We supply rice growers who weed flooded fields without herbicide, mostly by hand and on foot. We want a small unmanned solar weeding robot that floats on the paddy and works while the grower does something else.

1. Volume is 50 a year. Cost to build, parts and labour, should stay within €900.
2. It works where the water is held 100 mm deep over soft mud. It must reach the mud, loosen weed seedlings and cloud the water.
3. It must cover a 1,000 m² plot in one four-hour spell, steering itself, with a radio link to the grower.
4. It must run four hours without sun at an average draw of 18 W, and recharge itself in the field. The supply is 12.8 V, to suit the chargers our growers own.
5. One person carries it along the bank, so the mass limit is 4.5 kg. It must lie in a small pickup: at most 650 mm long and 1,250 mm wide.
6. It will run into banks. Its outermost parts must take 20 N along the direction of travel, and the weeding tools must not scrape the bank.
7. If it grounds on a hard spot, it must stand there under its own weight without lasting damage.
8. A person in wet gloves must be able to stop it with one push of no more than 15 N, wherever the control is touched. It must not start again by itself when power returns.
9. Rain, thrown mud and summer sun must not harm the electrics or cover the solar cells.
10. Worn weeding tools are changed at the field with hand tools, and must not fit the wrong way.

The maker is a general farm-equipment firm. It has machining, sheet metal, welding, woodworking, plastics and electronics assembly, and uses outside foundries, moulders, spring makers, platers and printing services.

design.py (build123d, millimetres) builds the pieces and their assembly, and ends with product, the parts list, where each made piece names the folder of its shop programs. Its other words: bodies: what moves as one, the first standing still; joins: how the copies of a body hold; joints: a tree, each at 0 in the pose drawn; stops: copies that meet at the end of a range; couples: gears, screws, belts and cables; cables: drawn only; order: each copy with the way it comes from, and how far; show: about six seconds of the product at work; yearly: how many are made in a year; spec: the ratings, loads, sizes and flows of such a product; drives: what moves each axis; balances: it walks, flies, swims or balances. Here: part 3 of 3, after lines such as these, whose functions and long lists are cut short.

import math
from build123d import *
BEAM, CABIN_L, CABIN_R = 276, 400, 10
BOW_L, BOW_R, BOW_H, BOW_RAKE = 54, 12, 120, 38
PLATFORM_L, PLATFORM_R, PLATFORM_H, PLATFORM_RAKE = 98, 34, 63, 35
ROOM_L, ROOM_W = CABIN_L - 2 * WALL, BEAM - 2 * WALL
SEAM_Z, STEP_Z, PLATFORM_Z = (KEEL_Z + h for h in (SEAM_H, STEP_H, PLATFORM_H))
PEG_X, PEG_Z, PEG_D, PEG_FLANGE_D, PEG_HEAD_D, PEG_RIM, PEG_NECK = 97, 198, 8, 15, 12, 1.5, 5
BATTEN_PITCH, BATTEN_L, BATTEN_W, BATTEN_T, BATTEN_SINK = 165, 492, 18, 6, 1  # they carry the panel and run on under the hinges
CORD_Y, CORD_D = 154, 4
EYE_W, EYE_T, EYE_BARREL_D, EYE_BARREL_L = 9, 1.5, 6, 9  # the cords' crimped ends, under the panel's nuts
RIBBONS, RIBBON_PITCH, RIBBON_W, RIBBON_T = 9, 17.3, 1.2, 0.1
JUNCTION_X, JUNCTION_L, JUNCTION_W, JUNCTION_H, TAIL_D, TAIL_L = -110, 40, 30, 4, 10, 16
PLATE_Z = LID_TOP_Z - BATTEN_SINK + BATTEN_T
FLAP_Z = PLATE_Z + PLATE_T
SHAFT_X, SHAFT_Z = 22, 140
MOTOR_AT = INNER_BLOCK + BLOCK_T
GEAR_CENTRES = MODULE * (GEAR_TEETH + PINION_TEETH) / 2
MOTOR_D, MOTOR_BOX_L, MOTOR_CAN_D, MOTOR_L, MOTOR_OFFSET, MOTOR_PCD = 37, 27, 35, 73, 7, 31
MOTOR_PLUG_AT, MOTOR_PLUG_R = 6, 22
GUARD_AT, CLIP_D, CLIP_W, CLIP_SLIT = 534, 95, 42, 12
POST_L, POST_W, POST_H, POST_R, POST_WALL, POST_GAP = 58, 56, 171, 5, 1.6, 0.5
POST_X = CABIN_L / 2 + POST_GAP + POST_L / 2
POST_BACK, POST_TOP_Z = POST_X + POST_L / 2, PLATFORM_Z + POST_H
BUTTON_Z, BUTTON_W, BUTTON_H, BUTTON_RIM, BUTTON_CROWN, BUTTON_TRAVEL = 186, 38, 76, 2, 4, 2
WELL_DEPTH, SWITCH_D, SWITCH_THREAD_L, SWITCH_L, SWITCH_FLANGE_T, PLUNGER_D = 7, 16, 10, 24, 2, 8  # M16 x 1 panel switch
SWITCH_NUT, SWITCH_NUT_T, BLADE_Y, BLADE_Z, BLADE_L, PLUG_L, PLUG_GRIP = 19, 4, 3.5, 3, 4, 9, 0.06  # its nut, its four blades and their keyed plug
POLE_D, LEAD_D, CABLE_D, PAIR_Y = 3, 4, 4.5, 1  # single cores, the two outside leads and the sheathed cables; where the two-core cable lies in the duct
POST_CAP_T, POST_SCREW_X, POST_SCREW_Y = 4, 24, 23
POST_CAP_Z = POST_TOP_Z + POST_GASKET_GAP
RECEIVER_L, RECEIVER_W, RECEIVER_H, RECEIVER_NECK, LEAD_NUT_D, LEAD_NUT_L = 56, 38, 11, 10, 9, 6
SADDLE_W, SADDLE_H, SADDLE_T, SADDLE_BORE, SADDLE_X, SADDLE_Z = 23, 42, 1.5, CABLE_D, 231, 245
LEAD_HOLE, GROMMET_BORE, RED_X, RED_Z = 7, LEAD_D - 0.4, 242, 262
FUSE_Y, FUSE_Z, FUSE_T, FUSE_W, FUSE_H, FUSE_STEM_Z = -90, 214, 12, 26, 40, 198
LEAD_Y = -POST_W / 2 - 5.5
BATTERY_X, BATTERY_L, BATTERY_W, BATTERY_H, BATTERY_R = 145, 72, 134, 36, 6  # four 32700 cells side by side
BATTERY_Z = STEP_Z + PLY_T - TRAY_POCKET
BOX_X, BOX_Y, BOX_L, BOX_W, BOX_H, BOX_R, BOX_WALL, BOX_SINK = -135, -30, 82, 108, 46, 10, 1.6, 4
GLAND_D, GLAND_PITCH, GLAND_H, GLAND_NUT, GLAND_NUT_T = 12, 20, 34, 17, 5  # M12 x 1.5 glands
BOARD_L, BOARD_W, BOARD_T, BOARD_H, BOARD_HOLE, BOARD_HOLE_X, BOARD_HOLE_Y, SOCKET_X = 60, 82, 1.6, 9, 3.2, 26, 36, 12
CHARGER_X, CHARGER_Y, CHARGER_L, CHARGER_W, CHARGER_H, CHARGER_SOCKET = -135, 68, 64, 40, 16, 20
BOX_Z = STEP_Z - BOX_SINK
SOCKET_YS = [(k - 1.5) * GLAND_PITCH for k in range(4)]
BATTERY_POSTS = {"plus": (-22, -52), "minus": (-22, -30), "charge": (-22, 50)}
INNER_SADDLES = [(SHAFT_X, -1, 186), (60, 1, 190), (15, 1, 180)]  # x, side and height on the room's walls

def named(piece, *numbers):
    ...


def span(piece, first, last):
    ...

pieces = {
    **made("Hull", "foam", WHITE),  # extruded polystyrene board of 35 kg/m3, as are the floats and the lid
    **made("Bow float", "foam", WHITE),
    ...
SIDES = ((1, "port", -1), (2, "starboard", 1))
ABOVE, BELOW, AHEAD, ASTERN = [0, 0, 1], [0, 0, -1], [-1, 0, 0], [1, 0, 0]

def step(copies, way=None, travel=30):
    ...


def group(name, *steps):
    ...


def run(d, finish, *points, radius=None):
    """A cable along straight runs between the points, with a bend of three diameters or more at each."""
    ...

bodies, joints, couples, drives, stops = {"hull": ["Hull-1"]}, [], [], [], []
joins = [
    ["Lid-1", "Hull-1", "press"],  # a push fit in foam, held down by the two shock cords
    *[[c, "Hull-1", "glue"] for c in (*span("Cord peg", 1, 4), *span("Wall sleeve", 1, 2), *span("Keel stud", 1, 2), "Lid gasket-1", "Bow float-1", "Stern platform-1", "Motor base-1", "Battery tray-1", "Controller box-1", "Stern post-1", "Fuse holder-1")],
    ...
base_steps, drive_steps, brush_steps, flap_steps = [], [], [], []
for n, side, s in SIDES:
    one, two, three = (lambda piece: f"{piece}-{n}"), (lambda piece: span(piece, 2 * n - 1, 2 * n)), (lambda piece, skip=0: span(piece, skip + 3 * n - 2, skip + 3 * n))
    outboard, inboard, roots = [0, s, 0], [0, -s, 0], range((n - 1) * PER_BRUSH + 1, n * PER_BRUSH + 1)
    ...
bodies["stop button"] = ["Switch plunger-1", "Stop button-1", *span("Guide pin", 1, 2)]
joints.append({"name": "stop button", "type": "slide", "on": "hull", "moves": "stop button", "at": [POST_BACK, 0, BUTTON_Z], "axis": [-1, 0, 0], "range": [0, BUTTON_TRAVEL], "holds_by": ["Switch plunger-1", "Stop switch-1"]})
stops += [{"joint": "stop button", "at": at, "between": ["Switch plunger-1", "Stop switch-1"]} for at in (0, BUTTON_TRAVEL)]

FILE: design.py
order = [
    step("Hull-1"), step("Bow float-1", AHEAD), step("Stern platform-1", ASTERN),
    group("post", step("Stern post-1"), step(span("Insert", 1, 4), ABOVE), step("Grommet-1", [0, 1, 0]), step("Cable saddle-1", [0, -1, 0])),
    step("@post", ASTERN, 130), step("Fuse holder-1", ASTERN),
    step(["Stop switch-1", "Switch plunger-1"], ASTERN, 35), step("Switch nut-1", AHEAD, 75),
    step("Switch plug-1", AHEAD, 55),  # the red lead is threaded in by the open top and out by the duct, and its contact clicks into the plug in the room
    group("button", step("Stop button-1"), step(span("Guide pin", 1, 2), AHEAD)), step("@button", ASTERN, 60),
    group("cap", step("Post cap-1"), step("Post gasket-1", BELOW)), step("@cap", ABOVE), step(span("Cap screw", 1, 4), ABOVE), step(["Receiver-1", "Lead nut-1"], ABOVE),
    step(named("Cord peg", 1, 3), [0, -1, 0]), step(named("Cord peg", 2, 4), [0, 1, 0]),
    step(span("Keel stud", 1, 2), BELOW, 40),
    group("base", step("Motor base-1"), step(span("T-nut", 1, 6), BELOW), *base_steps), step("@base", ABOVE, 130),
    *drive_steps,
    group("battery", step("Battery tray-1"), step(span("T-nut", 7, 8), BELOW), step("Battery-1", ABOVE),
          group("strap", step("Battery strap-1"), step("Battery cushion-1", BELOW, 45)), step("@strap", ABOVE, 45), step(span("Strap screw", 1, 2), ABOVE, 45)),
    step("@battery", ABOVE, 100),
    group("controller", step("Controller box-1"), step(span("Insert", 5, 12), ABOVE, 55), step("Controller board-1", ABOVE, 55), step(span("Board screw", 1, 4), ABOVE, 55),
          step(span("Gland washer", 1, 4), ASTERN), step(span("Cable gland", 1, 4), ASTERN), {"put": span("Gland nut", 1, 4), "path": [[-10, 0, 0], [0, 0, 30]]},
          group("cover", step("Box cover-1"), step("Box gasket-1", BELOW)), step("@cover", ABOVE), step(span("Cover screw", 1, 4), ABOVE)),
    step("@controller", ABOVE, 100), step("Charger-1", ABOVE, 100),
    step("Cable saddle-2", ABOVE, 70), step(span("Cable saddle", 3, 4), ABOVE, 70), step("Lid gasket-1", ABOVE),
    *brush_steps,
    group("roof", step("Lid-1"), step("Grommet-2", ASTERN), step("Vent-1", AHEAD), step(span("Batten", 1, 3), ABOVE), step("Tail gasket-1", ABOVE), step("Top plate-1", ABOVE),
          step(["Panel back-1", *span("Solar cell", 1, 4), *span("Bus ribbon", 1, 2 * RIBBONS)], ABOVE, 45), *flap_steps,
          step(span("Hinge pad", 1, 12), ABOVE), step([*span("Strip screw", 1, 6), *span("Flap screw", 1, 6), *span("Panel screw", 1, 4)], ABOVE),
          step(span("Roof washer", 1, 12), BELOW), step(span("Cord eye", 1, 4), BELOW), step(span("Roof nut", 1, 16), BELOW)),
    step("@roof", ABOVE, 120),
]

# Rails: panel, 18 V 1.1 A, to the charger; charger, 14.4 V 2 A, to the battery; battery, 12.8 V, through the 7.5 A fuse and the two-pole stop switch to J1
# of the controller (5.2 A peak, 0.75 mm2); 3.3 V 1 A from its regulator U2 for the processor U1, the encoders and the receiver.
# Port motor: the bridge Q1 to Q4 with its interlocked drivers U3 and U4, which the comparator U7 chops at 2.5 A in the shunt R6; then the resettable fuse F1, which ends a lasting stall
# (neither needs the processor); and its Hall encoder, by the six-core cable to J2. Starboard motor: Q5 to Q8, U5, U6, R7, F2 and J3 likewise.
# Receiver and compass: UART and I2C by the six-core lead to J4, whose smaller plug fits no motor's socket. The stop switch cuts both poles of the controller and so both motors. When power returns, the bridges' inputs are held low,
# and the brushes stand until a start command comes by radio. There are no brakes or fans.
RED, DARK = "#e0566a rubber", "black rubber"
UPPER_Z, LOWER_Z, EYE_Z = BUTTON_Z + BLADE_Z, BUTTON_Z - BLADE_Z, PLATE_Z - BATTEN_T - EYE_T
GLAND_Z, RISE_X, SOCKET_Z = BOX_Z + GLAND_H, BOX_X + BOX_L / 2 + 40, BOX_Z + BOARD_H + BOARD_T
TERMINAL_X, PLUG_Z, CHARGER_Z = POST_BACK - WELL_DEPTH - SWITCH_L + BLADE_L - PLUG_L, BATTERY_Z + BATTERY_H + 6, STEP_Z + CHARGER_H + 8
WALL_Y, MOTOR_END, MOTOR_X = ROOM_W / 2 - SADDLE_BORE / 2, MOTOR_AT + MOTOR_L - MOTOR_PLUG_AT, GEAR_CENTRES + MOTOR_OFFSET
SADDLE_Y, RECEIVER_Z, FUSE_X = -POST_W / 2 - SADDLE_BORE / 2, POST_CAP_Z + POST_CAP_T + 4, (CABIN_L + FUSE_T) / 2


def to_socket(k, height):
    y = BOX_Y + SOCKET_YS[k]
    return (RISE_X, y, height), (RISE_X, y, GLAND_Z), (BOX_X + SOCKET_X, y, GLAND_Z), (BOX_X + SOCKET_X, y, SOCKET_Z)


def from_battery(post, height):
    x, y = BATTERY_POSTS[post]
    return (BATTERY_X + x, y, PLUG_Z), (BATTERY_X + x, y, height)


def through_saddle(k):
    x, s, z = INNER_SADDLES[k]
    return (x + 28, s * WALL_Y, z), (x - 28, s * WALL_Y, z)


cables = [
    run(POLE_D, RED, *from_battery("plus", FUSE_STEM_Z), (160, FUSE_Y, FUSE_STEM_Z), (ROOM_L / 2, FUSE_Y, FUSE_STEM_Z)),  # battery plus to the fuse
    run(LEAD_D, RED, (FUSE_X, FUSE_Y, FUSE_Z + FUSE_H / 2 + 3), (FUSE_X, FUSE_Y, 247), (250, -42, 266), (280, -26, 262), (310, -2, 249), (308, 38, 262), (RED_X, 56, RED_Z), (RED_X, 0, RED_Z),
        (208, 14, 235), (207, BLADE_Y + 2, UPPER_Z), (TERMINAL_X, BLADE_Y, UPPER_Z), radius=60),  # fuse to the stop switch
    run(POLE_D, DARK, *from_battery("minus", UPPER_Z), (160, -BLADE_Y, UPPER_Z), (TERMINAL_X, -BLADE_Y, UPPER_Z)),  # battery minus to the stop switch
    run(CABLE_D, DARK, (TERMINAL_X, PAIR_Y, LOWER_Z), (165, PAIR_Y, LOWER_Z), (145, 95, 190), *through_saddle(1), (20, 95, 200), *to_socket(2, 200)),  # two cores, stop switch to J1
    run(CABLE_D, DARK, (SHAFT_X + MOTOR_X, -MOTOR_END, SHAFT_Z + MOTOR_PLUG_R), (SHAFT_X + MOTOR_X, -MOTOR_END, 180), (20, -55, 180), *to_socket(1, 178)),  # port motor to J2
    run(CABLE_D, DARK, (SHAFT_X - MOTOR_X, MOTOR_END, SHAFT_Z + MOTOR_PLUG_R), (SHAFT_X - MOTOR_X, MOTOR_END, 188), *to_socket(3, 186)),  # starboard motor to J3
    run(LEAD_D, DARK, (POST_X + RECEIVER_L / 2 + RECEIVER_NECK + LEAD_NUT_L, 0, RECEIVER_Z), (290, 0, RECEIVER_Z), (278, -22, 266), (262, SADDLE_Y, SADDLE_Z), (218, SADDLE_Y, SADDLE_Z), (206, LEAD_Y, SADDLE_Z), (150, LEAD_Y, SADDLE_Z),
        (110, 30, 240), (70, -20, 230), (90, -90, 205), *through_saddle(0), (RISE_X, 10 - WALL_Y, 186), *to_socket(0, 186)),  # receiver to J4; it unplugs at the receiver, and has slack to set the lid aside
    run(CABLE_D, DARK, *from_battery("charge", 172), (70, 112, 176), *through_saddle(2), (-45, WALL_Y - 2, 176), (CHARGER_X + CHARGER_SOCKET, CHARGER_Y, 172), (CHARGER_X + CHARGER_SOCKET, CHARGER_Y, CHARGER_Z)),  # two cores, charger to battery
    run(CABLE_D, DARK, (JUNCTION_X, 0, FLAP_Z - JUNCTION_H - TAIL_L), (JUNCTION_X, 0, 245), (-100, -80, 225), (-160, -80, 210), (CHARGER_X - CHARGER_SOCKET, CHARGER_Y, 185), (CHARGER_X - CHARGER_SOCKET, CHARGER_Y, CHARGER_Z)),  # two cores, panel to charger, with slack
    *[run(CORD_D, "#8a2a36 rubber", *[(i * x, s * y, z) for i in (1, -1) for x, y, z in ((BATTEN_PITCH, CORD_Y, EYE_Z), (BATTEN_PITCH, CORD_Y, EYE_Z - EYE_BARREL_L - 5), (PEG_X + 4, BEAM / 2 + 4, PEG_Z - 6))[::i]], radius=12)
      for s in (-1, 1)],
]


def paddle(port, starboard, seconds):
    """Both brushes turn; the floating guards stay level."""
    return {"move": {"port brush": port, "port guard": -port, "starboard brush": starboard, "starboard guard": -starboard}, "seconds": seconds, "steady": True}


product = {
    "name": "Solar paddy weeding robot",
    "yearly": 50,
    "pieces": pieces,
    "bodies": bodies,
    "joins": joins,
    "joints": joints,
    "stops": stops,
    "couples": couples,
    "drives": drives,
    "balances": True,  # it swims
    "cables": cables,
    "order": order,
    "show": [paddle(720, 720, 2.4), paddle(1080, 360, 1.4), paddle(1440, 720, 1.2),
             {"move": {"stop button": BUTTON_TRAVEL}, "seconds": 0.3},
             {"move": {"port flap": 110, "starboard flap": 110, "stop button": 0}, "seconds": 1}, {"move": {"port flap": 0, "starboard flap": 0}, "seconds": 0.9}],
    "spec": {"size": [BOW_L + CABIN_L + PLATFORM_L, 2 * GUARD_AT + CLIP_D, None], "grams": 4500, "volts": 12.8, "watts": 18, "run_hours": 4,
             "loads": [*[{"joint": f"{side} brush", "newton_metres": 2} for _, side, _ in SIDES],
                       {"on": "Guard holder-1", "newtons": 20, "way": ASTERN}]},  # a guard meets the bank at full speed
}
